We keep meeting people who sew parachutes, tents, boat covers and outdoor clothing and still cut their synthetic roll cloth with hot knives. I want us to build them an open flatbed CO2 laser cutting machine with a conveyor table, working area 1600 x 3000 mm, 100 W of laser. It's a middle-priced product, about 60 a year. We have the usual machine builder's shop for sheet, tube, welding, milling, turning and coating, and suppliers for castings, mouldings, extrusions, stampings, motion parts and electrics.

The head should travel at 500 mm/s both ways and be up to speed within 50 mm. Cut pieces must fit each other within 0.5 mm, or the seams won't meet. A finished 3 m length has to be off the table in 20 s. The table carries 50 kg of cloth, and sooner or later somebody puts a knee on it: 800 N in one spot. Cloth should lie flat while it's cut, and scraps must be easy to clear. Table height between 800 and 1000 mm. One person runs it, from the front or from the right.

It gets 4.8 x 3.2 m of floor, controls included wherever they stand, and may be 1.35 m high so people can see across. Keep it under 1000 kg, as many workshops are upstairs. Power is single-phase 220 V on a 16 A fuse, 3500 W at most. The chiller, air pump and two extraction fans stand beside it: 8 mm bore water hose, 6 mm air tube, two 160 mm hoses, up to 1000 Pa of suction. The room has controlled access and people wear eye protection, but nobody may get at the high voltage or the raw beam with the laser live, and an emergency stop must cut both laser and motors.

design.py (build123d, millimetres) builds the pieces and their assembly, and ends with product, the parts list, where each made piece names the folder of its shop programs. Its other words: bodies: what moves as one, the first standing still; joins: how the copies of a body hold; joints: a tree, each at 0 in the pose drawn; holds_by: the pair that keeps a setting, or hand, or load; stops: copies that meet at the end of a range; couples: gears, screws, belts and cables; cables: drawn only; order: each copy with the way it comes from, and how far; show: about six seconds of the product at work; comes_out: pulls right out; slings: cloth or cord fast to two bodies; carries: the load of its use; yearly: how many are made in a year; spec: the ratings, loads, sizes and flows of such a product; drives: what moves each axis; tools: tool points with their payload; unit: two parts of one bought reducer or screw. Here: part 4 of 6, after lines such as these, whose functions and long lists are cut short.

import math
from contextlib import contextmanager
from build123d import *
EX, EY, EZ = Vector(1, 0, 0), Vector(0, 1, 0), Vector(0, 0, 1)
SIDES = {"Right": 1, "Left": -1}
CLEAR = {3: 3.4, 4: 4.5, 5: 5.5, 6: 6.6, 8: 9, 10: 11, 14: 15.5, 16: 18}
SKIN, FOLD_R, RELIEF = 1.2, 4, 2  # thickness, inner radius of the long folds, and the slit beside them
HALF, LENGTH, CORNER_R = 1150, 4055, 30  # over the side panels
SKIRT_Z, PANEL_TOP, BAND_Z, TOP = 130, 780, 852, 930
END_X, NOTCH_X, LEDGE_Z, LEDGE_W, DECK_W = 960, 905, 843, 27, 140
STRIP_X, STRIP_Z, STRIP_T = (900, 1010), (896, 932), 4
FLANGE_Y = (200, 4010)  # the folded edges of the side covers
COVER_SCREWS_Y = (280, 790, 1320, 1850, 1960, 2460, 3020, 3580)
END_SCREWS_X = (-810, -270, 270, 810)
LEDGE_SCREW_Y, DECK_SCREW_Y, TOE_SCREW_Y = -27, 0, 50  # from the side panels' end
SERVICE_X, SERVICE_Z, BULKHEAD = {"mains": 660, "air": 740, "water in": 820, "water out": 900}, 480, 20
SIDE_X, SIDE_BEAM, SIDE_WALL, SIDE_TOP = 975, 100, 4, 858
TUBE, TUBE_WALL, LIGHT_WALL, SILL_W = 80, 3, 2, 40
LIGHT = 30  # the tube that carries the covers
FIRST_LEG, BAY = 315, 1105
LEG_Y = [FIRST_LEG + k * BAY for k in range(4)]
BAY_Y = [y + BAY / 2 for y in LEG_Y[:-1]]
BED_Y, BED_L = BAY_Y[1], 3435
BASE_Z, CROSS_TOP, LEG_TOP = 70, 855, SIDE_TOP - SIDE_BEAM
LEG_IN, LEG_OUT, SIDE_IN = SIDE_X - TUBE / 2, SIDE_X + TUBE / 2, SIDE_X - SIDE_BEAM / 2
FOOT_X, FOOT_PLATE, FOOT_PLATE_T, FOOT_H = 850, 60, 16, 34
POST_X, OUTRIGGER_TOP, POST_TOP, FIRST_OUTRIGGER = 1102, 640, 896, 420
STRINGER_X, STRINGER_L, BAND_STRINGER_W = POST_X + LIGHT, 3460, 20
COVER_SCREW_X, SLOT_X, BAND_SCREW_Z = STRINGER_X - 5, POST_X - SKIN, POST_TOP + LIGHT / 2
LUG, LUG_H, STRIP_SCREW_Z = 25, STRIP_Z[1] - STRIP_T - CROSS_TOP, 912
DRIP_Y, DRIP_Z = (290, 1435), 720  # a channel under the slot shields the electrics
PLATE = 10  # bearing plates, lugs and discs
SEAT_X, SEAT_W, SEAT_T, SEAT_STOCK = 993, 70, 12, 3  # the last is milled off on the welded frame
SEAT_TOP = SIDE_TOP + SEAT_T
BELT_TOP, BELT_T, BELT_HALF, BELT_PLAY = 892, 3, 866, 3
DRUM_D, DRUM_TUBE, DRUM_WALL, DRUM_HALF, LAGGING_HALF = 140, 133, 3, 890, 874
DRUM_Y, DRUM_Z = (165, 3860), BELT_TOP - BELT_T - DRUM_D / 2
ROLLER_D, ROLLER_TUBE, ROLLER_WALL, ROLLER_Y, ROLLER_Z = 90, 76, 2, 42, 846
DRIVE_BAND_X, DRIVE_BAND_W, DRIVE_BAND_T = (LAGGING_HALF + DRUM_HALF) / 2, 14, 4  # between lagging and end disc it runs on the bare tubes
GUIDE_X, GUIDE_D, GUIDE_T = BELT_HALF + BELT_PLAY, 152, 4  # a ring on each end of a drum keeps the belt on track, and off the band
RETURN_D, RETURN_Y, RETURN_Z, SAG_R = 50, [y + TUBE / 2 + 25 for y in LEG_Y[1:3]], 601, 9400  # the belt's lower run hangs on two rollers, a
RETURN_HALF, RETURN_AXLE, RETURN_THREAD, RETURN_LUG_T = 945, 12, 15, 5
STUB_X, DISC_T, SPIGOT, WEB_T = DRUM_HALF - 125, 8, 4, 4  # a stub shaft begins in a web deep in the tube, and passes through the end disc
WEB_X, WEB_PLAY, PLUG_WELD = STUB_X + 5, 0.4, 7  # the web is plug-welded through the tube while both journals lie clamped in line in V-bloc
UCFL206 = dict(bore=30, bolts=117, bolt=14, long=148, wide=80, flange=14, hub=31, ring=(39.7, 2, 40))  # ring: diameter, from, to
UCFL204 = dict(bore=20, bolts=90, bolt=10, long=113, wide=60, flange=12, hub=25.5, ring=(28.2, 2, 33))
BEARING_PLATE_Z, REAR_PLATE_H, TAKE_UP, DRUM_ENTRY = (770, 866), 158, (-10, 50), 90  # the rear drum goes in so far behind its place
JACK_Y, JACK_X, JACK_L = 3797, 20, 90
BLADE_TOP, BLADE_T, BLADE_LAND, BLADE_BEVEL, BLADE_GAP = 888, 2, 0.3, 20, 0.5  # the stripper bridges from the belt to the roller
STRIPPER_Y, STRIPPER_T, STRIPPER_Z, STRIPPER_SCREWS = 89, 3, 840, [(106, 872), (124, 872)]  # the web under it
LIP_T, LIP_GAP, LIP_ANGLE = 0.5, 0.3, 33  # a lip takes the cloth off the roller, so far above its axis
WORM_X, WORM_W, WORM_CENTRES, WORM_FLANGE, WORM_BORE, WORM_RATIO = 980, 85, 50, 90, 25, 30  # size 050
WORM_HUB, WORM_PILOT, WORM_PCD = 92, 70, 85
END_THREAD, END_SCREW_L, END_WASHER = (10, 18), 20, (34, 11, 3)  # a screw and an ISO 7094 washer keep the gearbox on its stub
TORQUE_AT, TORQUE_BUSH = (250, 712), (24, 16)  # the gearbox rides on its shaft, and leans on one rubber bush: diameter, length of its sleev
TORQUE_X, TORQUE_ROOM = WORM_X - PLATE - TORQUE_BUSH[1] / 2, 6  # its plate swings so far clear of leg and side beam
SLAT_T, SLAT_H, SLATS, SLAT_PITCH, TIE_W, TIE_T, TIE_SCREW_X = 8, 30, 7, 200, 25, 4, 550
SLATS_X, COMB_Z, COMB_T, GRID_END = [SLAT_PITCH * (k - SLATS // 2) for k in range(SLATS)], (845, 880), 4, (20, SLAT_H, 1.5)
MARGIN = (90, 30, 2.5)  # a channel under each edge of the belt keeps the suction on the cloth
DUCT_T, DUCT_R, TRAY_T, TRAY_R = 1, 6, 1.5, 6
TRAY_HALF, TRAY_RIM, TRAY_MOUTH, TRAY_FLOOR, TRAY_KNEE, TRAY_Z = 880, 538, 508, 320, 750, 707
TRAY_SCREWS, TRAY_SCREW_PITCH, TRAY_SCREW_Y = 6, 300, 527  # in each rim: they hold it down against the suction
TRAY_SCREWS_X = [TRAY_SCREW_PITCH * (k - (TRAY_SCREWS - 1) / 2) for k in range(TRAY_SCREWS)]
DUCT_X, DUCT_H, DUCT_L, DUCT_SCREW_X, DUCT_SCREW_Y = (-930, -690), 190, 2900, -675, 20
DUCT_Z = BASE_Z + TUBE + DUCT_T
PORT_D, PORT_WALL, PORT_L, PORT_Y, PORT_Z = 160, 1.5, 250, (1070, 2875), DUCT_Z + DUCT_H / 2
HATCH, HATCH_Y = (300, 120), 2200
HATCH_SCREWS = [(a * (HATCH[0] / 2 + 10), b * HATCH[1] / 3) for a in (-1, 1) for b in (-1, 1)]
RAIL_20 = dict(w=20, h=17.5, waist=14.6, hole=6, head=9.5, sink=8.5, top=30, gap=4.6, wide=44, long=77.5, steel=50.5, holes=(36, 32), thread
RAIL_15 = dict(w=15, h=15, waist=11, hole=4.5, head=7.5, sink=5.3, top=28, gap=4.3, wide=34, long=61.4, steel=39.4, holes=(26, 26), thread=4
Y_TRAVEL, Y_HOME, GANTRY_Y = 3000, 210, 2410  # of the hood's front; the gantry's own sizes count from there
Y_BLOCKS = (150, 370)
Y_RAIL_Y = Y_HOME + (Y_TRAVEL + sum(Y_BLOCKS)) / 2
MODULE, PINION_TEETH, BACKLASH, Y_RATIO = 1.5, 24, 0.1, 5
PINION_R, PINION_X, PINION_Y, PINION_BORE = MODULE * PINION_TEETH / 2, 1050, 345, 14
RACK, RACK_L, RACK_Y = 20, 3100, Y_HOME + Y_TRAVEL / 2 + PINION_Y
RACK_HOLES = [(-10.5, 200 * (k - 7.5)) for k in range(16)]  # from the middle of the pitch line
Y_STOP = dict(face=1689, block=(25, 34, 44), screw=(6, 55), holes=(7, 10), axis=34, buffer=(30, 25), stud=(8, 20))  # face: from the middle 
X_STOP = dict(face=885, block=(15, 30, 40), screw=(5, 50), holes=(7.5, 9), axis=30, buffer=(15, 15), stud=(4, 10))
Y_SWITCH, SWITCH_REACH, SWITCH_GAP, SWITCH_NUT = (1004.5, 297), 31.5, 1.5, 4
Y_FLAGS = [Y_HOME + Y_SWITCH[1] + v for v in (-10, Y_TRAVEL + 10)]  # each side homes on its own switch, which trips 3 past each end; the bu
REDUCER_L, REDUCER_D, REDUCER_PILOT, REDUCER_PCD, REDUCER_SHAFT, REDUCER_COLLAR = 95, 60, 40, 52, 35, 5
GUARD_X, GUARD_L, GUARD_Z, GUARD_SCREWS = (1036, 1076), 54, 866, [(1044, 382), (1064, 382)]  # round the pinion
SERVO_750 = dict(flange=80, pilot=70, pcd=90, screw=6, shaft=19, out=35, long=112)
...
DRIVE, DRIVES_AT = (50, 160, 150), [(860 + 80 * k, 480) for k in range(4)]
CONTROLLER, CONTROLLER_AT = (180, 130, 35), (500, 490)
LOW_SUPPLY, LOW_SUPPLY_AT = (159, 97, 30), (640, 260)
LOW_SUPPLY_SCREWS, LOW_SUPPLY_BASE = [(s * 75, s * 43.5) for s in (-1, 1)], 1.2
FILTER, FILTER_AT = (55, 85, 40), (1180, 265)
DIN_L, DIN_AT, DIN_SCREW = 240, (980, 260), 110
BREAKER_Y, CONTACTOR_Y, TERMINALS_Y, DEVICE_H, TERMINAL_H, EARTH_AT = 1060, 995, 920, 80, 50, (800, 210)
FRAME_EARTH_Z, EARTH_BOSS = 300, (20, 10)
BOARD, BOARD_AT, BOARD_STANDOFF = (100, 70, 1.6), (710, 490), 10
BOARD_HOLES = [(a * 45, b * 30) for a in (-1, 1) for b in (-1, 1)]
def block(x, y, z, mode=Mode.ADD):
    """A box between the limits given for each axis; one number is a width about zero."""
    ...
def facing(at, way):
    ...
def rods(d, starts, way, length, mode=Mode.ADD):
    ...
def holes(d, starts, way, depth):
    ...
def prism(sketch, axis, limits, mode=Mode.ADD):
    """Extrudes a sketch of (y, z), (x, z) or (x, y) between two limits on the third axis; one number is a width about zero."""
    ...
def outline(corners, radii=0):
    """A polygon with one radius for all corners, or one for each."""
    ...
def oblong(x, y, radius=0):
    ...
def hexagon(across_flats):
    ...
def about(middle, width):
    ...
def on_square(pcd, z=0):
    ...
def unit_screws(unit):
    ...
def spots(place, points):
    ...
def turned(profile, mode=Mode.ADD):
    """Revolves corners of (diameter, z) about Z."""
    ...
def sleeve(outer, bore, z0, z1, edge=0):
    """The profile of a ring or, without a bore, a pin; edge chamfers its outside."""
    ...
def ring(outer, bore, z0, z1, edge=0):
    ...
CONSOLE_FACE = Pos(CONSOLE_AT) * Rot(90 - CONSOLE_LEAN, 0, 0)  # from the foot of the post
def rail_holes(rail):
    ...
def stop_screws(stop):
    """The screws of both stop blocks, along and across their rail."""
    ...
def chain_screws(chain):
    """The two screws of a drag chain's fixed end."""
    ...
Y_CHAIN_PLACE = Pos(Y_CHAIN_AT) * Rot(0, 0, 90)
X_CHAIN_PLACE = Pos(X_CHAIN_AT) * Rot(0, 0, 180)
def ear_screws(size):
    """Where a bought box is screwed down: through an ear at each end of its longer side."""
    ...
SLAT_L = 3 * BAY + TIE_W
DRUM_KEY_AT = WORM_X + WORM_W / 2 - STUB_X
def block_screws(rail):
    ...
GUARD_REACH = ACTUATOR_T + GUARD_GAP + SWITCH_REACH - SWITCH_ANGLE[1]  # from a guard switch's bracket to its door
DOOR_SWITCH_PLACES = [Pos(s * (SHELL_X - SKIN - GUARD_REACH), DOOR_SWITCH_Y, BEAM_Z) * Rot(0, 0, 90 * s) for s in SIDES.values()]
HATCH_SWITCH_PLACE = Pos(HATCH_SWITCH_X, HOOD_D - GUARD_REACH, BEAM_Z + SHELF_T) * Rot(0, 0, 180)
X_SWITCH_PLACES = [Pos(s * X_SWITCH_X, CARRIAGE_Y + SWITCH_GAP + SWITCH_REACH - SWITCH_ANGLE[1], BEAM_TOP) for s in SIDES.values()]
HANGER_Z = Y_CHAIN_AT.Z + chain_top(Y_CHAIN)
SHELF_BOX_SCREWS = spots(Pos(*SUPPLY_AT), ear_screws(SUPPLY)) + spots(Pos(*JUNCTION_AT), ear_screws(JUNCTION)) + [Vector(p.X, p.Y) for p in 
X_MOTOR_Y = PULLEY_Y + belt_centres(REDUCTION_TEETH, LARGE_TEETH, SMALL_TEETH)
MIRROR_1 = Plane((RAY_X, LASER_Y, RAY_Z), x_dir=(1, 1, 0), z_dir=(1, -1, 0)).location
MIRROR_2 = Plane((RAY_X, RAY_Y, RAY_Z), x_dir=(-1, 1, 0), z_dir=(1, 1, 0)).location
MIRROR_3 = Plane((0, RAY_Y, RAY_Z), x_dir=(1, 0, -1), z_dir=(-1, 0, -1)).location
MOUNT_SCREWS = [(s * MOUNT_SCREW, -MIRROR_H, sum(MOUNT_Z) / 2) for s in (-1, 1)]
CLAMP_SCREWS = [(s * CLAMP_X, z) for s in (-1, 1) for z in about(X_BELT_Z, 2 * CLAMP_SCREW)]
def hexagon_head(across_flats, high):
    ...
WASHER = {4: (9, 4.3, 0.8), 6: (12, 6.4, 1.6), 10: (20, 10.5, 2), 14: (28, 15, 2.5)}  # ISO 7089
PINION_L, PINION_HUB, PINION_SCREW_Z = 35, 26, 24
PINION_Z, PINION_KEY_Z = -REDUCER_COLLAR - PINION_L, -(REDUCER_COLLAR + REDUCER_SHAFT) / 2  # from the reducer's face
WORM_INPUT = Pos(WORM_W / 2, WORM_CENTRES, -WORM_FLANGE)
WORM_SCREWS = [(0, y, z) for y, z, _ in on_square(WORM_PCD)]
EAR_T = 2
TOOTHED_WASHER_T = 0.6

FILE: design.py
def make_toothed_washer():
    return ring(10, 5.3, 0, TOOTHED_WASHER_T)  # pressed flat


def make_board_standoff():
    with BuildPart() as standoff:
        prism(hexagon(5.5), "Z", (0, BOARD_STANDOFF))
        rods(3, [(0, 0)], -EZ, 6)
        holes(3, [(0, 0, BOARD_STANDOFF)], -EZ, 7)
    return standoff.part


SERVICE_L, INLET_L, FLOW_SWITCH, AIR_VALVE = 90, 25, (28, 30), (32, 55)


def bulkhead_unit(d, body=None):
    """A hose tail or push-in socket each side of a panel that lies on z = 0, with an M20 x 1.5 nose; a switch or valve has its body inside."""
    with BuildPart() as unit:
        turned([(0, -SERVICE_L), (d, -SERVICE_L), (d, 25 - SERVICE_L), (18, 25 - SERVICE_L), (18, 0), (BULKHEAD, 0), (BULKHEAD, 12), (d, 12), (d, 36), (0, 36)])
        prism(hexagon(27), "Z", (-8, 0))
        if body:
            block(body[0], (-14, body[1]), (-58, -16))
        holes(5.5, [(0, 0, 36)], -EZ, 2 * SERVICE_L)
    return unit.part


def make_water_inlet():
    return bulkhead_unit(8)


def make_flow_switch():
    return bulkhead_unit(8, FLOW_SWITCH)


def make_air_valve():
    return bulkhead_unit(11, AIR_VALVE)


def make_mains_inlet():
    with BuildPart() as inlet:
        turned([(0, -6), (21, -6), (21, -22), (25, -22), (25, 0), (BULKHEAD, 0), (BULKHEAD, 12), (17, 12), (17, INLET_L), (0, INLET_L)])
        prism(hexagon(27), "Z", (-5, 0))
    return inlet.part


def make_bulkhead_nut():
    with BuildPart() as nut:
        hexagon_head(27, 6)
        holes(BULKHEAD, [(0, 0)], EZ, 6)
    return nut.part


def flanged_unit(unit, deep):
    """A body that goes through a square hole, with its flange on z = 0."""
    prism(oblong(unit["cut"] - 1, unit["cut"] - 1, 2), "Z", (-deep, 0))
    prism(oblong(unit["flange"], unit["flange"], 4), "Z", (0, UNIT_FLANGE_T))
    holes(CLEAR[4], unit_screws(unit), EZ, UNIT_FLANGE_T)


def louvred_filter(deep):
    with BuildPart() as unit:  # mat and rotor are not drawn
        flanged_unit(FAN, deep)
        holes(FAN["cut"] - 8, [(0, 0)], -EZ, deep)
        with GridLocations(1, 8, 1, 10):
            Box(FAN["cut"] - 14, 4, 2 * UNIT_FLANGE_T, align=(Align.CENTER, Align.CENTER, Align.MIN), mode=Mode.SUBTRACT)
    return unit.part


FAN_DEEP, MAIN_SWITCH_DEEP, SOCKET_DEEP = 43, 50, 30


def make_filter_fan():
    return louvred_filter(FAN_DEEP)


def make_outlet_filter():
    return louvred_filter(16)


def make_main_switch():
    with BuildPart() as switch:
        flanged_unit(MAIN_SWITCH, MAIN_SWITCH_DEEP)
    return switch.part


def make_main_switch_knob():
    with BuildPart() as knob:
        turned(sleeve(48, 0, UNIT_FLANGE_T, 14, 1))
        prism(oblong(48, (12, 32), 5), "X", 10)
        holes(7, [(-5, 12, 23)], EX, 10)  # for a padlock
    return knob.part


def make_cable_entry():
    with BuildPart() as entry:  # its wall lies about z = 0; the slit membrane that closes round the leads is not drawn
        wide, high = ENTRY
        prism(oblong(wide + 4 * ENTRY_RIM, high + 4 * ENTRY_RIM, 9), "Z", (SKIN / 2, 3))
        prism(oblong(wide + 2 * ENTRY_RIM, high + 2 * ENTRY_RIM, 6), "Z", 6)
        prism(oblong(wide + 2 * ENTRY_RIM + 2, high + 2 * ENTRY_RIM + 2, 7), "Z", (-3, -SKIN / 2))
        prism(oblong(wide, high, 3), "Z", 6, Mode.SUBTRACT)
    return entry.part


def make_earth_grommet():
    with BuildPart() as grommet:
        d, (low, top) = EARTH_GROMMET_D, about(0, SKIN)
        turned([(4.2, -2.5), (d, -2.5), (d + 2, low), (d, low), (d, top), (d + 4, top), (d + 3, 2.5), (4.2, 2.5)])
    return grommet.part


def make_keypad():
    with BuildPart() as keypad:
        prism(oblong(*KEYPAD[:2], 5), "Z", (0, KEYPAD[2]))
        prism(oblong(KEYPAD_CUT[0] - 1, KEYPAD_CUT[1] - 1, 2), "Z", (-KEYPAD_DEEP, 0))
        holes(3, KEYPAD_SCREWS, EZ, 6)
    return keypad.part


def make_keypad_screen():
    with BuildPart() as screen:
        prism(outline([(-78, -38), (36, -38), (36, 28), (80, 28), (80, 56), (-78, 56)], 2), "Z", (KEYPAD[2], KEYPAD[2] + 1))
    return screen.part


def make_keypad_keys():
    with BuildPart() as keys:
        with BuildSketch(Plane.XY.offset(KEYPAD[2] + 1)):
            with Locations((0, 43)):
                with GridLocations(30, 1, 5, 1):
                    SlotOverall(19, 11)
        extrude(amount=1)
        with BuildSketch(Plane.XY.offset(KEYPAD[2])):
            with Locations((60, -15)):
                with GridLocations(13, 16, 3, 5):
                    RectangleRounded(11.5, 14, 2)
        extrude(amount=2)
    return keys.part


def control_body(bezel, high, deep):
    """A 22 mm control with its bezel on z = 0 and its contacts behind."""
    turned([(0, -deep), (20, -deep), (20, -14), (22, -14), (22, 0), (bezel, 0), (bezel, high - 1), (bezel - 2, high), (0, high)])


BUTTON_DEEP, STOP_DEEP = 30, 45


def make_push_button():
    with BuildPart() as button:
        control_body(28, 8, BUTTON_DEEP)
        turned(sleeve(20, 0, 0, 12, 1))
    return button.part


def make_stop_button():
    with BuildPart() as button:
        control_body(42, 5, STOP_DEEP)
    return button.part


def make_stop_button_head():
    with BuildPart() as head:
        turned([(0, 5), (18, 5), (18, 14), (29, 14), (29, 21), (24, 25), (12, 27), (0, 27)])
    return head.part


def make_key_switch():
    with BuildPart() as switch:
        control_body(38, 8, STOP_DEEP)
    return switch.part


def make_switch_key():
    with BuildPart() as key:
        turned(sleeve(28, 0, 8, 14, 1))
        prism(oblong(28, (12, 32), 6), "X", 5)
    return key.part


def data_socket(wide, high):
    with BuildPart() as socket:
        control_body(28, 4, SOCKET_DEEP)
        block(wide, high, (-8, 4), Mode.SUBTRACT)
    return socket.part


def make_usb_socket():
    return data_socket(12.5, 5.1)  # USB A


def make_network_socket():
    return data_socket(11.9, 8.3)  # RJ45


def make_suction_socket():
    return data_socket(10.4, 8.5)  # plug-in terminal, 2 poles at 5.08


def make_control_nut():
    with BuildPart() as nut:
        hexagon_head(27, 5)
        holes(22, [(0, 0)], EZ, 5)
    return nut.part


# Putting it together: where each copy goes, what it moves with, what it is joined to, and in which order
# Set screws, and all screws of the guides, drives and gantry, go in with threadlocker.

PLACES, BODIES, JOINS, STEPS = {}, {"frame": []}, [], [[]]
NOW = {"body": "frame", "origin": Location()}
GANTRY = Pos(0, GANTRY_Y, 0)
CARRIAGE = GANTRY * Pos(HEAD_X, 0, 0)
HEAD = CARRIAGE * Pos(0, RAY_Y, 0)
ARM_PLACE = Pos(PIVOT_X, FIRST_LEG, 0) * Rot(0, 0, ARM_ANGLE)
POST = Pos((ARM_PLACE * Pos(ARM_L, 0, 0)).position)
CONSOLE = POST * CONSOLE_FACE
FRAME_EARTH = Plane((SIDE_X, LEG_Y[1] - TUBE / 2 - EARTH_BOSS[1], FRAME_EARTH_Z), x_dir=EZ, z_dir=-EY).location
ELECTRICS = Plane((LEG_IN, 0, 0), x_dir=EY, z_dir=EX).location


def work_on(body, origin=Location()):
    """The copies that follow move with this body, and their places count from this origin."""
    NOW.update(body=body, origin=origin)


def new(piece, *places, body=None):
    """Adds copies of a piece, and gives their names."""
    had = PLACES.setdefault(piece, [])
    names = [f"{piece}-{len(had) + k + 1}" for k in range(len(places))]
    had += [NOW["origin"] * place for place in places]
    BODIES.setdefault(body or NOW["body"], []).extend(names)
    return names


def pointing(place, way):
    return (place * Pos(way)).position - place.position


def put(copies, *moves, **how):
    """A step of the order; the moves lead from the copies' place outward."""
    moves = [pointing(NOW["origin"], move) for move in moves]
    way = {"path": [list(move) for move in moves]} if len(moves) > 1 else {"from": list(moves[0].normalized()), "travel": moves[0].length} if moves else {}
    STEPS[-1].append({"put": list(copies), **way, **how})
    return copies


def fit(piece, places, *moves, **how):
    return put(new(piece, *(places if isinstance(places, list) else [places])), *moves, **how)


@contextmanager
def aside(name, *moves):
    """What is built first on the bench, and then goes in as one."""
    origin = NOW["origin"]
    STEPS.append([])
    yield
    steps = STEPS.pop()
    STEPS[-1].append({"group": name, "steps": steps})
    NOW["origin"] = origin
    put([f"@{name}"], *moves)


def join(kind, first, others):
    JOINS.extend([a, b, kind] for a in first for b in others)


def screws(kind, m, length, points, way, *further):
    """Screws whose heads bear at the points and look along way."""
    return fit(f"{kind} M{m}x{length}", [facing(p, way) for p in points], way * (length + 2), *further)


def earthing_screws(length, points, way, *further):
    """M5 screws on toothed washers, which bite through paint and lock them."""
    fit("Toothed washer", [facing(p, way) for p in points], way * 20, *further)
    screws("Button screw", 5, length, [Vector(p) + way * TOOTHED_WASHER_T for p in points], way, *further)


def slot_screws(points, way):
    """M6 screws on washers, which bridge a slot."""
    fit("Washer M6", [facing(p, way) for p in points], way * 20)
    screws("Cap screw", 6, 20, [Vector(p) + way * WASHER[6][2] for p in points], way)


def rivet_nuts(kind, host, points, way, *further):
    join("crimp", [host], fit(f"{kind} rivet nut", [facing(p, way) for p in points], way * 15, *further))


def set_screw(m, length, hub, z, way, shaft):
    """A set screw in a hub, down on its shaft."""
    screws("Set screw", m, length, spots(hub, [way * (shaft / 2 + length) + EZ * z]), pointing(hub, way))


def turned_over(s):
    return Rot(0, 90 - 90 * s, 0)


def turned_round(s):
    return Rot(0, 0, 90 - 90 * s)


def outward(s, x, y, z):
    """A place on side s whose z looks out of the machine and whose y looks up."""
    return Plane((s * x, y, z), x_dir=EY * s, z_dir=EX * s).location


def weld_frame():
    """MIG fillet welds, in a jig."""
    base = fit("Base member", [Pos(0, y, BASE_Z + TUBE / 2) for y in LEG_Y])
    skirt_z, beams, skirts = SKIRT_Z + SKIN + LIGHT / 2, [], []
    for side, s in SIDES.items():
        out = EX * s * 100
        legs = fit("Leg", [Pos(s * SIDE_X, y) * turned_round(s) for y in LEG_Y], out)
        pads = fit("Foot plate", [Pos(s * FOOT_X, y, BASE_Z) for y in LEG_Y], -EZ * 30)
        for k, sill in enumerate(fit("Plinth sill", [Pos(s * (LEG_OUT - SILL_W / 2), y, BASE_Z + TUBE / 2) for y in BAY_Y], out)):
            join("weld", [sill], legs[k:k + 2])
        beam = fit("Side beam", Pos(s * SIDE_X, BED_Y, SIDE_TOP - SIDE_BEAM / 2), EZ * 100)
        join("weld", beam, legs + fit(f"{side} rail seat", Pos(s * SEAT_X, BED_Y, SIDE_TOP + SEAT_T / 2), EZ * 50))
        upper = fit("Outrigger", [Pos(s * LEG_OUT, y, OUTRIGGER_TOP - LIGHT / 2) * turned_round(s) for y in LEG_Y], out)
        lower = fit("Outrigger", [Pos(s * LEG_OUT, y, skirt_z) * turned_round(s) for y in (FIRST_OUTRIGGER, *LEG_Y[1:])], out)
        posts = fit("Cover post", [Pos(s * POST_X, y, OUTRIGGER_TOP) for y in LEG_Y], out)
        for k, leg in enumerate(legs):
            join("weld", [base[k]], [leg, pads[k]])
            join("weld", [upper[k]], [leg, posts[k]])
            join("weld", [lower[k]], [leg if k else f"Plinth sill-{len(PLACES['Plinth sill']) - 2}"])
        if s > 0:
            join("weld", fit("Chain trough", Pos(Y_CHAIN_AT.X, 0, OUTRIGGER_TOP) * Rot(0, 0, 90), EY * 2500), upper[1:])
            join("weld", fit("Drip channel", Pos(POST_X - (LIGHT + TROUGH[0]) / 2, 0, DRIP_Z) * Rot(0, 0, 90), -EY * 1300), posts[:2])
            join("weld", fit("Earth boss", FRAME_EARTH * Pos(0, 0, -EARTH_BOSS[1]), -EY * 20, out * 2), legs[1:2])
            for leg, eye in zip(legs[1:], fit("Cable eye", [Pos(LEG_OUT, y, SERVICE_Z) for y in LEG_Y[1:]], out)):
                join("weld", [leg], [eye])
            with aside("pivot", out * 2):
                housing = fit("Pivot housing", Pos(PIVOT_X, FIRST_LEG, PIVOT_Z[0]))
                lugs = fit("Pivot lug", Pos(PIVOT_X, FIRST_LEG, PIVOT_Z[0]), -EZ * 20) + fit("Pivot lug", Pos(PIVOT_X, FIRST_LEG, PIVOT_Z[1] - PLATE), EZ * 20)
            join("weld", lugs, housing + legs[:1])
            join("weld", legs[:1], fit("Arm stop", Pos(PIVOT_X, FIRST_LEG, ARM_Z[1] + ARM_CAP_T / 2), out * 2))
            join("weld", legs[:1], fit("Torque lug", Pos(TORQUE_X, 0, 0), -EY * 60))
        for leg, lug in zip(legs[1:], fit("Return lug", [Pos(s * (RETURN_HALF + RETURN_LUG_T / 2), y, RETURN_Z) for y in RETURN_Y], EY * 30, out * 3)):
            join("weld", [leg], [lug])
        join("weld", posts, fit("Band stringer", Pos(s * (POST_X + BAND_STRINGER_W / 2), FLANGE_Y[0], BAND_SCREW_Z) * Rot(0, -90 * s, 0), EZ * 50))
        join("weld", posts, fit("Panel stringer", Pos(s * STRINGER_X, 0, PANEL_TOP - SKIN - LIGHT / 2) * turned_over(s), out))
        skirts += fit("Skirt rail", Pos(s * STRINGER_X, 0, skirt_z) * turned_over(s), out)
        join("weld", skirts[-1:], lower)
        beams += beam
    cross = fit("Cross member", [Pos(0, y, CROSS_TOP - TUBE / 2) for y in LEG_Y], EZ * 200)
    join("weld", cross, beams)
    for member, y in zip(cross, LEG_Y):
        join("weld", [member], fit("Strip lug", [Pos(s * (STRIP_X[0] + LUG / 2), y, CROSS_TOP) * turned_round(s) for s in SIDES.values()], EZ * 100))
    join("weld", skirts, fit("Toe rail", [Pos(0, y, skirt_z) for y in (TOE_SCREW_Y, LENGTH - TOE_SCREW_Y)], -EZ * 100))
    for end, member, way, y, z in (("Front", cross[:1], -EY, LEDGE_SCREW_Y, LEDGE_Z - LIP_T), ("Rear", cross[-1:], EY, LENGTH - DECK_SCREW_Y, TOP)):
        plates = fit(f"{end} bearing plate", [Pos(s * (SIDE_IN - PLATE / 2), 0, 0) for s in SIDES.values()], way * 100)
        join("weld", plates, member + fit("Ledge rail", Pos(0, y, z - SKIN - LIGHT / 2), way * 100))
    for plate, s in zip(plates, SIDES.values()):
        join("weld", [plate], fit("Jack lug", Pos(s * SIDE_IN, JACK_Y, DRUM_Z) * turned_over(s), EZ * 150))


def set_frame_nuts():
    """The tubes' walls are too thin to tap; the nuts are set after the frame is coated."""
    for k, y in enumerate(LEG_Y):
        rows = [v for bay in BAY_Y for v in about(bay, 2 * TRAY_SCREW_Y) if abs(v - y) < TUBE / 2]
        points = [(x, v) for x in TRAY_SCREWS_X for v in rows] + [(x, y) for x in about(0, 2 * TIE_SCREW_X)]
        rivet_nuts("Frame", f"Cross member-{k + 1}", [(*at, CROSS_TOP) for at in points], EZ)
        if y in LEG_Y[1:3]:
            rivet_nuts("Frame", f"Base member-{k + 1}", [(DUCT_SCREW_X, v, BASE_Z + TUBE) for v in about(y, 2 * DUCT_SCREW_Y)], EZ, EY * 300, EZ * 900)
        if y in LEG_Y[:2]:
            rivet_nuts("Long", f"Leg-{k + 1}", [(LEG_IN, y, z) for z in PANEL_SCREWS_Z], -EX, -EX * 100, EY * 300, EZ * 900)
    for k, s in enumerate(SIDES.values(), 1):
        rivet_nuts("Frame", f"Band stringer-{k}", [(s * (SLOT_X + SKIN), y, BAND_SCREW_Z) for y in COVER_SCREWS_Y], EX * -s, EZ * 100)
        rivet_nuts("Frame", f"Panel stringer-{k}", [(s * COVER_SCREW_X, y, PANEL_TOP - SKIN) for y in COVER_SCREWS_Y], EZ)
        rivet_nuts("Frame", f"Skirt rail-{k}", [(s * COVER_SCREW_X, y, SKIRT_Z + SKIN) for y in COVER_SCREWS_Y], -EZ)
    for k, (toe, ledge, z) in enumerate(((TOE_SCREW_Y, LEDGE_SCREW_Y, LEDGE_Z - LIP_T), (LENGTH - TOE_SCREW_Y, LENGTH - DECK_SCREW_Y, TOP)), 1):
        rivet_nuts("Frame", f"Toe rail-{k}", [(x, toe, SKIRT_Z + SKIN) for x in END_SCREWS_X], -EZ)
        rivet_nuts("Frame", f"Ledge rail-{k}", [(x, ledge, z - SKIN) for x in END_SCREWS_X], EZ)


def fit_arm_and_feet():
    bushes = fit("Pivot bush", facing((PIVOT_X, FIRST_LEG, PIVOT_Z[1]), EZ), EZ * 40) + fit("Pivot bush", facing((PIVOT_X, FIRST_LEG, PIVOT_Z[0]), -EZ), -EZ * 40)
    join("press", bushes, ["Pivot housing-1"])
    work_on("console arm")
    with aside("console arm", -EZ * 180):  # TIG corner welds, ground flush
        side = (ARM - ARM_T) / 2
        sides = fit("Arm side", ARM_PLACE * Pos(0, -side, 0))
        strips = fit("Arm outer strip", ARM_PLACE, pointing(ARM_PLACE, EY * 60)) + fit("Arm inner strip", ARM_PLACE, pointing(ARM_PLACE, EY * 60))
        sides += fit("Arm side", ARM_PLACE * Pos(0, side, 0), pointing(ARM_PLACE, EY * 60))
        cap = fit("Arm cap", ARM_PLACE * Pos(0, 0, ARM_Z[1]), EZ * 30)
        neck = fit("Console neck", POST * Pos(0, 0, ARM_Z[2] + TUBE / 2), EZ * 30)
        join("weld", sides, strips + cap + neck)
        join("weld", cap, fit("Arm spindle", ARM_PLACE, EZ * 30))
        join("weld", neck, fit("Console back", CONSOLE * Pos(0, 0, -CONSOLE_D), -EY * 50))
        fit("Neck grommet", POST * Pos(0, 0, ARM_Z[2]), EZ * 15, EY * 80)
        join("press", neck, fit("Neck plug", POST * Pos(0, 45, ARM_Z[2] + TUBE / 2), EY * 30))
    seat, stack = ARM_PLACE * Pos(0, 0, PIVOT_Z[1] + BUSH["lip"] + PIVOT_WASHER_T), 2 * DISC_SPRING["fitted"]
    fit("Thrust washer", seat * Pos(0, 0, -PIVOT_WASHER_T), EZ * 40)
    fit("Disc spring", seat, EZ * 40)
    fit("Disc spring", seat * facing(EZ * stack, -EZ), EZ * 40)
    for z in (0, PIVOT_NUT_H):  # the first loads the springs, the second locks it
        fit("Pivot nut", seat * Pos(0, 0, stack + z), EZ * 30)
    work_on("frame")
    for k, (x, y) in enumerate((s * FOOT_X, y) for s in SIDES.values() for y in LEG_Y):
        with aside(f"foot {k + 1}", -EZ * 100):
            fit("Levelling foot", Pos(x, y, 0))
            fit("Nut M16", facing((x, y, BASE_Z - FOOT_PLATE_T), -EZ), EZ * 110)


def fit_suction():
    work_on("frame", Pos(0, BED_Y, 0))
    with aside("exhaust duct", EZ * 15, EX * 300, EY * 3600):  # TIG stitch welds, sealed
        floor, duct = fit("Duct floor", Pos(0, 0, DUCT_Z)), fit("Exhaust duct", Location(), EZ * 50)
        ends = [fit("Duct end", Pos(0, s * (DUCT_L + DUCT_T) / 2, DUCT_Z), EY * s * 30)[0] for s in (-1, 1)]
        join("weld", duct, floor + ends + fit("Exhaust spigot", [facing((DUCT_X[0], y - BED_Y, PORT_Z), -EX) for y in PORT_Y], -EX * 30))
        hatch = Pos(DUCT_X[0], HATCH_Y - BED_Y, PORT_Z)
        fit("Duct hatch", hatch, -EX * 30)
        fit("Tapping screw", [hatch * facing((-DUCT_T, y, z), -EX) for y, z in HATCH_SCREWS], -EX * 15)
    work_on("frame")
    screws("Button screw", 5, 12, [(DUCT_SCREW_X, y + s * DUCT_SCREW_Y, DUCT_Z) for y in LEG_Y[1:3] for s in (-1, 1)], EZ, EY * 300, EZ * 900)
    for k, y in enumerate(BAY_Y):
        with aside(f"suction tray {k + 1}", EZ * 600):
            tray, outlet = fit("Suction tray", Pos(0, y)), fit("Tray outlet", Pos(-TRAY_HALF, y), -EX * 30)
            join("weld", tray, outlet + fit("Tray end", Pos(TRAY_HALF, y), EX * 30))
            join("weld", outlet, fit("Downtake splitter", Pos(0, y), -EX * 30) + fit("Downtake", Pos(0, y), -EX * 50))
        screws("Button screw", 5, 12, [(x, y + s * TRAY_SCREW_Y, CROSS_TOP + TRAY_T) for x in TRAY_SCREWS_X for s in (-1, 1)], EZ)
    with aside("belt grid", EZ * 100):
        ties = fit("Grid tie", [Pos(0, y, CROSS_TOP) for y in LEG_Y])
        combs = fit("Grid comb", [Pos(0, y, 0) for y in BAY_Y], EZ * 50)
        bearers = fit("Grid slat", [Pos(x, BED_Y, CROSS_TOP + TIE_T) for x in SLATS_X], EZ * 50)
        bearers += fit("Grid margin", [Pos(x, BED_Y, BELT_TOP - BELT_T) * Rot(180, 0, 90) for x in about(0, 2 * TRAY_HALF - MARGIN[0])], EZ * 50)
        ends = fit("Grid end", [Pos(0, y, CROSS_TOP + TIE_T + SLAT_H / 2) for y in about(BED_Y, SLAT_L + GRID_END[0])], EZ * 50)
        join("weld", ties + combs + ends, bearers)
    screws("Button screw", 5, 16, [(s * TIE_SCREW_X, y, CROSS_TOP + TIE_T) for s in (-1, 1) for y in LEG_Y], EZ)


def fit_roll(kind, body, unit, y, z, stubs, turn=0, entry=()):
    """A drum or the roller, lowered into its plates, with a bearing unit pushed on each stub."""
    m, ends = unit["bolt"], [outward(s, 0, y, z) for s in SIDES.values()]
    bolts = spots(Rot(0, 0, turn), [(x, 0) for x in about(0, unit["bolts"])])
    for end in ends:
        work_on("frame", end)
        screws("Bolt", m, {10: 35, 14: 45}[m], [at + EZ * (SIDE_IN - PLATE) for at in bolts], -EZ)
    work_on(body)
    with aside(body, *entry, EZ * 250):
        tube = fit(f"{kind} tube", ends[0])
        for (side, s), end, stub in zip(SIDES.items(), ends, stubs):
            if kind == "Drum":
                join("weld", tube, fit("Guide ring", end * Pos(0, 0, GUIDE_X), EX * s * 40))
            with aside(f"{body} {side.lower()} end", EX * s * 150):
                shaft = fit(stub, end * Pos(0, 0, STUB_X))
                disc = fit(f"{kind} disc", end * Pos(0, 0, DRUM_HALF), EX * -s * 150)
                web = fit(f"{kind} web", end * Pos(0, 0, WEB_X), EX * -s * 30)
            for plate in (disc, web):
                join("weld", plate, shaft + tube)
        join("glue", tube, fit(f"{kind} lagging", ends[0], in_place="opened"))  # the sleeve is slit for this and its seam glued; it is drawn whole
    for end in ends:
        work_on("frame", end * Pos(0, 0, SIDE_IN))
        put(new(f"{kind} bearing", Rot(0, 0, turn)) + new(f"{kind} bearing inner ring", Location(), body=body), EZ * 145)
        fit(f"Washer M{m}", [Pos(at + EZ * unit["flange"]) for at in bolts], EZ * 30)
        fit(f"Nut M{m}", [Pos(at + EZ * (unit["flange"] + WASHER[m][2])) for at in bolts], EZ * 30)
        work_on(body)
        set_screw(6, 5, end, SIDE_IN + unit["ring"][2] - 4, EY, unit["bore"] - 0.02)


def fit_stripper():
    with aside("stripper", EZ * 100):
        web = fit("Stripper web", Location())
        join("weld", web, fit("Stripper blade", Pos(0, 0, BLADE_TOP), EZ * 20))
        join("weld", web, fit("Band guard", [Pos(0, 0, BLADE_TOP - BLADE_T / 2) * turned_over(s) for s in SIDES.values()], EZ * 20))
    for s in SIDES.values():
        seats = [facing((s * (SIDE_IN - PLATE), *at), EX * -s) for at in STRIPPER_SCREWS]
        fit("Washer M4", seats, EZ * 60)
        screws("Cap screw", 4, 18, [(s * SIDE_IN, *at) for at in STRIPPER_SCREWS], EX * s)
        fit("Nut M4", [seat * Pos(0, 0, WASHER[4][2] + STRIPPER_T) for seat in seats], EX * -s * 4.7, EZ * 60)


def fit_servo(size, servo, place, rotor_body, screw_length, *further, turn=0):
    """A servo, pushed into its pilot and screwed on through its flange."""
    back = pointing(place, -EZ)
    put(new(f"{size} servo stator", place) + new(f"{size} servo rotor", place * Rot(0, 0, turn), body=rotor_body), back * 45)
    screws("Cap screw", servo["screw"], screw_length, spots(place, on_square(servo["pcd"], -SERVO_FLANGE)), back, *further)


WORM = Pos(WORM_X, DRUM_Y[0], DRUM_Z)


def fit_conveyor():
    fit_roll("Roller", "discharge roller", UCFL204, ROLLER_Y, ROLLER_Z, ("Roller stub", "Roller stub"))
    fit_roll("Drum", "front drum", UCFL206, DRUM_Y[0], DRUM_Z, ("Drive stub", "Drum stub"))
    fit_roll("Drum", "rear drum", UCFL206, DRUM_Y[1], DRUM_Z, ("Drum stub", "Drum stub"), 90, [EY * DRUM_ENTRY])
    work_on("frame")
    for side, s in SIDES.items():
        with aside(f"{side.lower()} jack screw", -EY * 28, EZ * 150):
            fit(f"Bolt M10x{JACK_L}", facing((s * (SIDE_IN + JACK_X), DRUM_Y[1] - (UCFL206["wide"] - 4) / 2 - JACK_L, DRUM_Z), -EY))
            fit("Nut M10", facing((s * (SIDE_IN + JACK_X), JACK_Y, DRUM_Z), -EY), EY * JACK_L)
    for k, y in enumerate(RETURN_Y, 1):
        place = outward(1, 0, y, RETURN_Z)
        put(new("Return axle", place) + new("Return roller", place, body=f"return roller {k}"), EY * 60, -EX * 2300)
        for s in SIDES.values():
            screws("Cap screw", 8, 18, [(s * (RETURN_HALF + RETURN_LUG_T), y, RETURN_Z)], EX * s)
    fit_stripper()
    bush = facing((TORQUE_X, *TORQUE_AT), EX)
    join("press", ["Torque lug-1"], put(new("Torque bush", bush) + new("Torque bush sleeve", bush), EX * 30, -EY * 400)[:1])
    shaft = outward(1, 0, DRUM_Y[0], DRUM_Z)
    put(new("Drum key", shaft * Pos(0, 0, STUB_X + DRUM_KEY_AT), body="front drum"), EY * 20)
    with aside("worm gearbox", EX * 110, -EY * 400):
        worm = new("Worm shaft", WORM * WORM_INPUT * Rot(0, 0, 90), body="conveyor rotor")
        put(new("Worm case", WORM) + new("Worm wheel", shaft * Pos(0, 0, WORM_X), body="front drum") + worm)
        fit("Reducer plate", Pos(WORM_X - PLATE / 2, 0, 0), -EX * 20)
        screws("Cap screw", 8, 18, spots(WORM * Pos(-PLATE, 0, 0), WORM_SCREWS), -EX)
    work_on("front drum", shaft * Pos(0, 0, STUB_X + DRUM_KEY_AT + WORM_HUB / 2))
    fit("End washer", Location(), EZ * 20)
    fit("End screw", Pos(0, 0, END_WASHER[2]), EZ * (END_SCREW_L + 2))
    work_on("frame")
    screws("Cap screw", 8, 25, [(TORQUE_X - TORQUE_BUSH[1] / 2, *TORQUE_AT)], -EX, -EY * 400)
    fit_servo("Large", SERVO_750, WORM * WORM_INPUT * Rot(0, 0, 90), "conveyor rotor", 20, -EZ * 120, -EY * 400)
    fit("Mesh belt", Location(), in_place="threaded")
    slope = math.degrees(math.atan2(DRUM_Z - ROLLER_Z, DRUM_Y[0] - ROLLER_Y))
    fit("Roller band", [Pos(s * DRIVE_BAND_X, ROLLER_Y, ROLLER_Z) * Rot(slope, 0, 0) for s in SIDES.values()], in_place="threaded")


def fit_rail(axis, rail, place, blocks, body, stop, screw_length):
    """A profile rail with its blocks, and a buffer at each end."""
    up = pointing(place, EZ)
    fit(f"{axis} rail", place, up * 80)
    screws("Cap screw", rail["thread"], screw_length, spots(place, [(x, 0, rail["h"] - rail["sink"]) for x in rail_holes(rail)]), up)
    for x in blocks:
        put(new(f"{axis} block", place * Pos(x, 0, 0), body=body), pointing(place, EX) * (rail["length"] / 2 + rail["long"] - x))
    for s in (-1, 1):
        end = place * turned_round(s) * Pos(stop["face"], 0, 0)
        with aside(f"{axis} stop {len(PLACES.get(axis + ' buffer', [])) + 1}", up * 80):
            fit(f"{axis} stop block", end)
            fit(f"{axis} buffer", end * facing((0, 0, stop["axis"]), -EX), pointing(end, -EX * 25))
    screws("Cap screw", *stop["screw"], spots(place, [(x, y, stop["block"][2]) for x, y in stop_screws(stop)]), up)


def fit_y_guides():
    work_on("frame")
    for s in SIDES.values():
        fit_rail("Y", RAIL_20, Pos(s * SIDE_X, Y_RAIL_Y, SEAT_TOP) * Rot(0, 0, 90), [GANTRY_Y + y - Y_RAIL_Y for y in Y_BLOCKS], "gantry", Y_STOP, 20)
        rack = Pos(s * (PINION_X - PINION_R), RACK_Y, SEAT_TOP) * turned_round(s)
        fit("Rack", rack, EZ * 80)
        screws("Cap screw", 5, 25, spots(rack, [(x, y, RACK - 6) for x, y in RACK_HOLES]), EZ)
        runners = [Pos(s * RUNNER_X, RACK_Y + a * RUNNER_START, SEAT_TOP) * turned_round(a) for a in (-1, 1)]
        fit("Bellows runner", runners, EZ * 80)
        screws("Countersunk screw", 5, 30, [p for place in runners for p in spots(place, [(0, y, RACK) for y in RUNNER_SCREWS])], EZ)
        screws("Cap screw", 8, 10, [(s * Y_SWITCH[0], y, SEAT_TOP) for y in Y_FLAGS], EZ)  # their heads are the flags for home and the far limit
    fit("Y drag chain", Y_CHAIN_PLACE, in_place="threaded")  # drawn along its trough and doubled back
    ends = spots(Y_CHAIN_PLACE, chain_screws(Y_CHAIN))
    screws("Button screw", 4, 10, [p + EZ * Y_CHAIN["wall"] for p in ends], EZ)
    fit("Nut M4", [facing(p - EZ * TROUGH[2], -EZ) for p in ends], -EZ * 10)


def fit_box(piece, size, at, z, screw_length):
    fit(piece, Pos(*at, z), EZ * 20)
    screws("Button screw", 4, screw_length, spots(Pos(*at, z + EAR_T), ear_screws(size)), EZ)


def fit_flanged(unit, place, *pieces):
    out = pointing(place, EZ)
    put([new(piece, place)[0] for piece in pieces], out * 60)
    fit("Tapping screw", [place * Pos(*at, UNIT_FLANGE_T) for at in unit_screws(unit)], out * 15)


def fit_cabinet():
    """Four walls on the electrical plate."""
    work_on("frame")
    middle, front, rear = LEG_IN + CABINET_D / 2, CABINET_Y[0] - SKIN / 2, CABINET_Y[1] + SKIN / 2
    with aside("cabinet", EX * 200):
        sides = fit("Cabinet side", [Pos(middle, 0, PANEL_Z[0]), Pos(middle, sum(CABINET_Y), PANEL_Z[1]) * Rot(180, 0, 0)])
        join("weld", sides, fit("Cabinet front", Pos(0, front, 0), -EY * 30) + fit("Cabinet rear", Pos(0, rear, 0), EY * 30))
        for k, side in enumerate(sides):
            rivet_nuts("Hood", side, [(LEG_IN + CABINET_D, *at) for at in LID_SCREWS[k::2]], EX)
        for y, way, entries in ((front, -EY, FRONT_ENTRIES), (rear, EY, REAR_ENTRIES)):
            fit("Cable entry", [Plane((x, y, z), x_dir=EX, z_dir=way).location * Rot(0, 0, turn) for x, z, turn in entries], way * 20)
        fit("Earth grommet", [facing((x, rear, z), EY) for x, z in EARTH_GROMMETS], EY * 20)
        fit_flanged(FAN, Plane((FAN_AT[0], rear + SKIN / 2, FAN_AT[1]), x_dir=-EX, z_dir=EY).location, "Filter fan")
    earthing_screws(8, [(LEG_IN + SKIN, *at) for at in CABINET_SCREWS], EX)


def fit_electrics():
    work_on("frame", ELECTRICS)
    with aside("electrical plate", -EZ * 200, -EX * 1600):
        fit("Electrical plate", Location())
        rail = fit("Top hat rail", Pos(*DIN_AT), EZ * 20)
        screws("Button screw", 4, 6, [(y, DIN_AT[1], 1) for y in about(DIN_AT[0], 2 * DIN_SCREW)], EZ)
        for piece, y in (("Terminal row", TERMINALS_Y), ("Contactor", CONTACTOR_Y), ("Circuit breaker", BREAKER_Y)):
            join("clamp", fit(piece, Pos(y, DIN_AT[1]), EX * 250), rail)
        for piece, size, at in (("Motion controller", CONTROLLER, CONTROLLER_AT), ("Mains filter", FILTER, FILTER_AT), *(("Servo drive", DRIVE, at) for at in DRIVES_AT)):
            fit_box(piece, size, at, 0, 8)
        fit("Control supply", Pos(*LOW_SUPPLY_AT), EZ * 20)
        screws("Button screw", 3, 6, spots(Pos(*LOW_SUPPLY_AT, LOW_SUPPLY_BASE), LOW_SUPPLY_SCREWS), EZ, EZ * 30)
        fit("Board standoff", [Pos(*BOARD_AT) * Pos(*at) for at in BOARD_HOLES], EZ * 20)
        fit("Interlock board", Pos(*BOARD_AT, BOARD_STANDOFF), EZ * 20)
        screws("Button screw", 3, 6, spots(Pos(*BOARD_AT, BOARD_STANDOFF + BOARD[2]), BOARD_HOLES), EZ)
        fit("Earth lug", Pos(*EARTH_AT), EZ * 20)
        earthing_screws(8, [(*EARTH_AT, 1)], EZ)
        fit_cabinet()
    screws("Cap screw", 5, 16, [(y, z, -PANEL_T) for y in LEG_Y[:2] for z in PANEL_SCREWS_Z], -EZ)
    with aside("cabinet lid", EZ * 100):
        fit("Cabinet lid", Pos(0, 0, CABINET_D))
        fit_flanged(FAN, Pos(*OUTLET_AT, CABINET_D + SKIN), "Outlet filter")
    earthing_screws(10, [(*at, CABINET_D + SKIN) for at in LID_SCREWS], EZ)
    work_on("frame", FRAME_EARTH)
    for k in range(2):
        fit("Earth lug", Pos(0, 0, k) * Rot(0, 0, 180 * k), EZ * 20, -EY * 400)
    earthing_screws(10, [(0, 0, 2)], EZ, -EY * 400)

def fit_foot(side, s):
    work_on("gantry", GANTRY)
    drive, pinion_body, rotor_body = Pos(s * PINION_X, PINION_Y, SOLE_TOP), f"{side} pinion", f"{side} rotor"
    rolled = math.degrees((GANTRY_Y + PINION_Y - RACK_Y) / PINION_R) % (360 / PINION_TEETH)
    shaft = drive * Rot(0, 0, s * rolled)
    with aside(f"{side} foot", EZ * 150):
        fit("Foot sole", Pos(0, 0, SOLE_Z + SOLE_T / 2) * turned_over(s))
        for y, way in zip(SOLE_Y, (-EY, EY)):
            end = Plane((s * SIDE_X, y, SOLE_Z + SOLE_T / 2), x_dir=EX, z_dir=way).location
            fit("Striker plate", end, way * 20)
            screws("Button screw", 4, 12, spots(end, [(x, 0, STRIKER[1]) for x in about(0, 2 * STRIKER_SCREW)]), way)
        if s > 0:
            fit("Cable guard", Pos(GUARD_X[0], 0, 0), EX * 60)
            screws("Button screw", 4, 8, [(GUARD_X[0] + CABLE_GUARD[0], y, SOLE_Z + SOLE_T / 2) for y in CABLE_GUARD_SCREWS_Y], EX)
        with aside(f"{side} rib", EZ * 20):
            rib = fit("Foot rib", Pos(s * RIB_X, 0, SOLE_TOP))
            for z, way in ((SOLE_TOP, -EZ), (SADDLE_Z, EZ)):
                join("press", rib, fit("Dowel 6x16", [Pos(s * RIB_X, y, z - 8) for y in RIB_DOWELS_Y], way * 20))
        screws("Cap screw", 6, 20, [(s * RIB_X, y, SOLE_Z) for y in RIB_SCREWS_Y], -EZ)
        hub = new("Planetary input", drive * Rot(0, 0, 180), body=rotor_body)
        put(new("Planetary case", drive) + new("Planetary output", shaft, body=pinion_body) + hub, EZ * 60)
        screws("Cap screw", 5, 20, spots(drive, on_square(REDUCER_PCD, -SOLE_T)), -EZ)
        work_on(pinion_body, GANTRY)
        fit("Pinion key", shaft * Pos(0, 0, PINION_KEY_Z), pointing(shaft, EX * 10))
        fit("Pinion", shaft * Pos(0, 0, PINION_Z), -EZ * 40)
        set_screw(4, 4, shaft, PINION_Z + PINION_SCREW_Z, EY, PINION_BORE)
        work_on("gantry", GANTRY)
        fit(f"{side.title()} pinion guard", Location(), -EZ * 40)
        screws("Button screw", 4, 8, [(s * x, y, SOLE_Z - SKIN) for x, y in GUARD_SCREWS], -EZ)
    screws("Cap screw", 5, 16, [(s * SIDE_X + v, y + u, SOLE_TOP) for y in Y_BLOCKS for u, v, _ in block_screws(RAIL_20)], EZ)
    if s > 0:
        with aside("chain hanger", EZ * 250):
            fit("Chain hanger", Pos(Y_CHAIN_AT.X, 0, 0))
            fit("Y chain end", Pos(Y_CHAIN_AT.X, HANGER_Y[2], HANGER_Z), -EZ * 20)
            screws("Button screw", 4, 8, [(Y_CHAIN_AT.X + x, HANGER_Y[2], HANGER_Z + HANGER_T) for x in HANGER_SCREWS_X], EZ)
    z = SOLE_TOP + HANGER_T * (s > 0)
    fit("Bellows plate", Pos(s * Y_CHAIN_AT.X, 0, z), EZ * 150)
    screws("Cap screw", 5, 12, [(s * Y_CHAIN_AT.X + x, HANGER_Y[0], z + SKIN) for x in HANGER_SCREWS_X], EZ)
    fit("Proximity switch", Pos(s * Y_SWITCH[0], Y_SWITCH[1], SOLE_TOP), EZ * 50)
    fit_servo("Large", SERVO_750, drive * Pos(0, 0, REDUCER_L) * Rot(0, 180, 0), rotor_body, 20)


def fit_pulley(piece, place, shaft, *moves):
    fit(piece, place, *moves)
    set_screw(4, 4, place, PULLEY_HUB / 2, -EY, shaft)


def fit_fork(s, shaft_piece, body, shaft):
    work_on("gantry", GANTRY * Pos(s * PULLEY_X, PULLEY_Y, FORK_Z))
    with aside(f"{body} fork", -EY * 60):
        fork = fit("Pulley fork", turned_over(s))
        for way in (EZ, -EZ):
            place = facing(way * FORK_H / 2, way)
            outer, _ = put(new("Pulley bearing", place) + new("Pulley bearing inner ring", place, body=body), way * 15)
            join("press", fork, [outer])
        work_on(body, NOW["origin"])
        pulley = Pos(0, 0, -PULLEY_L / 2)
        fit("Small pulley", pulley, -EY * 40)
        fit(shaft_piece, Location(), -EZ * 100)
        set_screw(4, 4, pulley, PULLEY_HUB / 2, -EY, shaft)
        if body == "idler":
            fit("Shaft clip", Pos(0, 0, CLIP_Z), -EX * 20)
        else:
            fit("Pulley spacer", Pos(0, 0, CLIP_Z), EZ * 40)
            fit_pulley("Large pulley", Pos(0, 0, REDUCTION_Z - FORK_Z), shaft, EZ * 40)
    work_on("gantry", NOW["origin"])
    screws("Cap screw", 6, 40, [(s * x, BEAM_Y[0] - PULLEY_Y - FORK_T, z) for x, z in FORK_SCREWS], -EY)


def fit_mirror(name, place):
    """A mirror in its cell, which two springs draw against three adjusting screws with lock nuts."""
    origin = NOW["origin"]
    work_on(NOW["body"], origin * place)
    with aside(name, EY * 30):
        fit("Mirror cell", Location())
        fit("Mirror ring", Pos(0, 0, -(MIRROR_T + MIRROR_POCKET) / 2), EZ * 10)
        fit("Mirror", Location(), EZ * 10)
        fit("Mirror keeper", Location(), EZ * 10)
        screws("Button screw", 3, 6, [(*at, KEEPER_T) for at in KEEPER_SCREWS], EZ)
        with aside(f"{name} mount", -EZ * 20):
            fit("Mirror mount", Location())
            fit("Adjuster nut", [facing((*at, MOUNT_Z[0]), -EZ) for at in ADJUSTERS], -EZ * 10)
            sunk = (BALL_D - math.sqrt(BALL_D ** 2 - BALL_SEAT ** 2)) / 2
            fit("Mirror adjuster", [facing((*at, z - CELL_T - THUMB_L), -EZ) for at, z in zip(ADJUSTERS, (sunk, sunk, 0))], -EZ * 25)
        fit("Mirror spring", [facing((*at, MOUNT_Z[0]), -EZ) for at in PULL_SCREWS], -EZ * 20)
        screws("Cap screw", 3, 30, [(*at, MOUNT_Z[0] - SPRING["fitted_length"]) for at in PULL_SCREWS], -EZ)
    screws("Cap screw", 4, 16, [(x, y - DECK_T, z) for x, y, z in MOUNT_SCREWS], -EY)
    work_on(NOW["body"], origin)


def fit_switch(place, bracket="Switch bracket", switch="Proximity switch", z=SWITCH_Z, screw_length=10):
    """A switch on its angle."""
    with aside(f"{bracket.lower()} {len(PLACES.get(bracket, [])) + 1}", EZ * 100):
        angle = fit(bracket, place)
        fit(switch, place * facing((0, SWITCH_ANGLE[1], z), EY), pointing(place, EY * 40))
    screws("Button screw", 4, screw_length, spots(place, [(*at, SWITCH_ANGLE[1]) for at in SWITCH_SCREWS]), EZ)
    return angle


def fit_guard_switch(place):
    return fit_switch(place, "Guard bracket", "Guard switch", GUARD_SWITCH_Z, 12)


def fit_actuator(door, place, *moves):
    join("glue", door, fit("Guard actuator", place * facing((0, -GUARD_REACH, GUARD_SWITCH_Z), EY), pointing(place, EY * 20), *moves))


def fit_x_drive():
    fit_fork(1, "Jackshaft", "jackshaft", 2 * SHAFT_FLAT[0])
    fit_fork(-1, "Idler shaft", "idler", PULLEY_SHAFT)
    work_on("gantry", GANTRY)
    fit("Long belt", Pos(-PULLEY_X, PULLEY_Y, X_BELT_Z), in_place="threaded")
    with aside("tensioner", -EY * 60):  # its screw pushes the idler's fork outward
        fit("Tension block", Pos(TENSIONER_X, 0, 0))
        screws("Set screw", 6, 30, [(FORK_TIP - PULLEY_X + 30, *TENSION_SCREW)], EX)
    screws("Cap screw", 5, 30, [(TENSIONER_X, BEAM_Y[0] - TENSIONER[1], z) for z in TENSIONER_SCREWS_Z], -EY)
    with aside("X motor", EY * 150):
        fit("Motor plate", Pos(PULLEY_X, 0, BEAM_TOP))
        fit_servo("Small", SERVO_400, Pos(PULLEY_X, X_MOTOR_Y, BEAM_TOP) * Rot(0, 0, 180), "X rotor", 16, turn=180 / SMALL_TEETH)
        work_on("X rotor", GANTRY)
        fit_pulley("Motor pulley", Pos(PULLEY_X, X_MOTOR_Y, REDUCTION_Z) * Rot(0, 0, 180 + 180 / SMALL_TEETH), 2 * MOTOR_FLAT, EZ * 40)
    work_on("gantry", GANTRY)
    screws("Button screw", 5, 18, [(x, y, BEAM_TOP + DECK_T) for x in about(PULLEY_X, 2 * MOTOR_PLATE_SCREW) for y in BEAM_ROWS], EZ)
    fit("Reduction belt", Pos(PULLEY_X, PULLEY_Y, REDUCTION_Z + PULLEY_MID) * Rot(0, 0, 90), in_place="threaded")  # worked over the flanges while slack
    fit("Belt guard", Pos(PULLEY_X, 0, BEAM_TOP), EZ * 60)
    screws("Button screw", 4, 8, [(PULLEY_X + MOTOR_PLATE_W / 2 + SKIN, y, BEAM_TOP + DECK_T / 2) for y in BELT_GUARD_SCREWS_Y], EX)


def fit_beam():
    work_on("gantry", GANTRY)
    shelf_top = BEAM_Z + SHELF_T
    with aside("cross beam", EZ * 250):
        beam = fit("Cross beam", Location())
        join("press", beam, fit("Dowel 6x16", [Pos(s * DOWEL_X, y, BEAM_Z + BEAM_WALL - 16) for s in SIDES.values() for y in BEAM_ROWS], -EZ * 20))
        fit("Foot saddle", [Pos(0, 0, SADDLE_Z + SADDLE_T / 2) * turned_over(s) for s in SIDES.values()], -EZ * 30)
        screws("Cap screw", 8, 25, [(s * x, y, SADDLE_Z) for s in SIDES.values() for x in SADDLE_SCREWS_X for y in BEAM_ROWS], -EZ)
        stands = about(0, 2 * STAND_X)
        fit("Shelf arm", [Pos(x, 0, BEAM_Z) for x in stands], -EZ * 30)
        screws("Cap screw", 8, 25, [(x, y, BEAM_Z - SHELF_ARM[1]) for x in stands for y in BEAM_ROWS], -EZ)
        shelf, = fit("Tube shelf", Pos(0, 0, BEAM_Z), EZ * 120)
        rivet_nuts("Shelf", shelf, [p + EZ * shelf_top for p in SHELF_BOX_SCREWS], EZ)
        rivet_nuts("Long", shelf, [(*SHELF_EARTH, shelf_top)], EZ)
        rivet_nuts("Long", shelf, [(x, HOOD_D - SKIN, HOOD_SCREW_Z) for x in HOOD_SCREWS_X], EY)
        screws("Cap screw", 5, 12, [(x, SHELF_SCREW_Y, shelf_top) for x in stands], EZ)
        for s in SIDES.values():
            rows = about(LASER_Y, 2 * STAND_SCREW)
            fit("Stand foot", Pos(s * STAND_X, LASER_Y, shelf_top) * turned_round(s), EZ * 50)
            slot_screws([(s * STAND_X, y, shelf_top + STAND_FOOT_T) for y in rows], EZ)
            fit("Tube stand", Pos(s * CRADLE_X, LASER_Y, RAY_Z), EZ * 50)
            slot_screws([(s * (STAND_X + STAND_FOOT_X - STAND_FOOT_T), y, STAND_SCREW_Z) for y in rows], EX * -s)
        fit_rail("X", RAIL_15, Pos(0, BEAM_Y[0], X_RAIL_Z) * Rot(90, 0, 0), about(HEAD_X, 2 * X_BLOCK_X), "carriage", X_STOP, 18)
        fit_x_drive()
    screws("Cap screw", 6, 25, [(s * RIB_X, y, BEAM_Z) for s in SIDES.values() for y in RIB_SCREWS_Y], EZ)
    for place in X_SWITCH_PLACES:
        fit_switch(place)
    for place in DOOR_SWITCH_PLACES:
        join("press", fit_guard_switch(place), fit("Push latch", place * facing((0, 0, LATCH_Z), -EY), pointing(place, -EY * 30)))
    fit_guard_switch(HATCH_SWITCH_PLACE)
    fit("X drag chain", X_CHAIN_PLACE, EZ * 100)
    screws("Button screw", 4, 10, [p + EZ * X_CHAIN["wall"] for p in spots(X_CHAIN_PLACE, chain_screws(X_CHAIN))], EZ)


def fit_laser():
    work_on("gantry", GANTRY)
    fit_box("Laser supply", SUPPLY, SUPPLY_AT, BEAM_Z + SHELF_T, 12)
    fit_box("Sensor junction", JUNCTION, JUNCTION_AT, BEAM_Z + SHELF_T, 12)
    fit("Earth lug", Pos(*SHELF_EARTH, BEAM_Z + SHELF_T) * Rot(0, 0, 180), EZ * 20)
    earthing_screws(12, [(*SHELF_EARTH, BEAM_Z + SHELF_T + 1)], EZ)
    tube, stands = Pos(0, LASER_Y, RAY_Z) * Rot(0, 90, 0), [s * CRADLE_X for s in SIDES.values()]
    for k, x in enumerate(stands):
        join("glue", [f"Tube stand-{k + 1}"], fit("Tube liner", tube * Pos(0, 0, x), EZ * 60))
    glass, *ends = put(new("Laser tube", tube) + new("Anode boot", tube) + new("Laser end cap", *(tube * facing(way * (LASER_L / 2 - 15), way) for way in (EZ, -EZ))), EZ * 100)
    join("glue", [glass], ends)
    for k, x in enumerate(stands):
        with aside(f"tube cap {k + 1}", EZ * 60):
            join("glue", fit("Tube cap", Pos(x, LASER_Y, RAY_Z)), fit("Tube liner", tube * Pos(0, 0, x) * Rot(0, 0, 180), -EZ * 60))
        ears = [Vector(x, y, RAY_Z + CAP_EAR) for y in about(LASER_Y, 2 * CAP_SCREW)]
        fit("Cap spring", [Pos(at) for at in ears], EZ * 20)
        screws("Cap screw", 5, 70, [at + EZ * CAP_SPRING["fitted_length"] for at in ears], EZ)
    join("clamp", [glass], [f"Tube liner-{k + 1}" for k in range(2 * len(stands))])
    with aside("turning mirrors", EZ * 100):
        fit("Optics plate", Pos(0, 0, BEAM_TOP))
        fit_mirror("first mirror", MIRROR_1)
        fit_mirror("second mirror", MIRROR_2)
    screws("Button screw", 5, 18, [(x, y, BEAM_TOP + DECK_T) for x in OPTICS_SCREWS_X for y in BEAM_ROWS], EZ)


def fit_head():
    work_on("carriage", HEAD)
    with aside("head", -EY * 40):
        fit("Head bracket", Pos(0, 0, HEAD_BRACKET_Z))
        fit("Head barrel", Location(), -EZ * 40)
        fit("Barrel nut", Pos(0, 0, HEAD_BRACKET_Z + HEAD_BRACKET_T), EZ * 20)
        fit("Pointer", Pos(*POINTER_AT, HEAD_BRACKET_Z + HEAD_BRACKET_T), -EZ * 80)
        set_screw(4, 4, Pos(*POINTER_AT), HEAD_BRACKET_Z + HEAD_BRACKET_T / 2, -EY, POINTER_D - 0.05)
        work_on("lens tube", HEAD)
        with aside("lens tube", -EZ * 100):
            fit("Lens holder", Location())
            fit("Lens", Pos(0, 0, LENS_Z), EZ * 30)
            fit("Lens ring", Pos(0, 0, LENS_Z + LENS_T), EZ * 30)
            fit("Lens tube", Location(), EZ * 20)
            fit("Nozzle", Pos(0, 0, HOLDER_Z[0]), -EZ * 20)
            fit("Air fitting", facing((AIR_FLAT[0], 0, AIR_Z), EX), EX * 15)
        work_on("carriage", HEAD)
        stop = screws("Button screw", 4, 8, [(-BARREL_D / 2, 0, LOCK_Z)], -EX)
        lock = fit("Thumb screw", facing((0, -(BARREL_BORE - 0.05) / 2 - THUMB_L, LOCK_Z), -EY), -EY * 20)
    return stop[0], lock[0]


def fit_carriage():
    work_on("carriage", CARRIAGE)
    front, top = CARRIAGE_Y - CARRIAGE_T, CARRIAGE_Z[1]
    with aside("carriage", -EY * 200):
        fit("Carriage plate", Pos(0, CARRIAGE_Y, 0))
        focus_screws = fit_head()
        work_on("carriage", CARRIAGE)
        screws("Cap screw", 4, 16, [(x, CARRIAGE_Y, HEAD_BRACKET_Z + HEAD_BRACKET_T / 2) for x in HEAD_SCREWS_X], EY)
        fit_mirror("third mirror", MIRROR_3)
    screws("Cap screw", 4, 14, [(s * X_BLOCK_X + u, front, X_RAIL_Z + v) for s in (-1, 1) for u, v, _ in block_screws(RAIL_15)], -EY)
    fit("Belt clamp", [Pos(s * CLAMP_X, CARRIAGE_Y + BELT_BACK + BELT_LAND - CLAMP_BITE, X_BELT_Z) for s in (-1, 1)], EY * 2, EZ * 130)
    screws("Cap screw", 4, 18, [(x, front, z) for x, z in CLAMP_SCREWS], -EY)
    with aside("chain tab", EZ * 40):
        fit("Chain tab", Pos(TAB_X, 0, top))
        fit("X chain end", Pos(TAB_X, X_CHAIN_AT.Y, top), -EZ * 20)
        screws("Button screw", 4, 6, [(x, X_CHAIN_AT.Y, top + TAB_T) for x in about(TAB_X, 2 * TAB_SCREW)], EZ)
    screws("Button screw", 4, 8, [(x, CARRIAGE_Y - CARRIAGE_T / 2, top + TAB_T) for x in about(TAB_X, 2 * TAB_SCREW)], EZ)
    return focus_screws
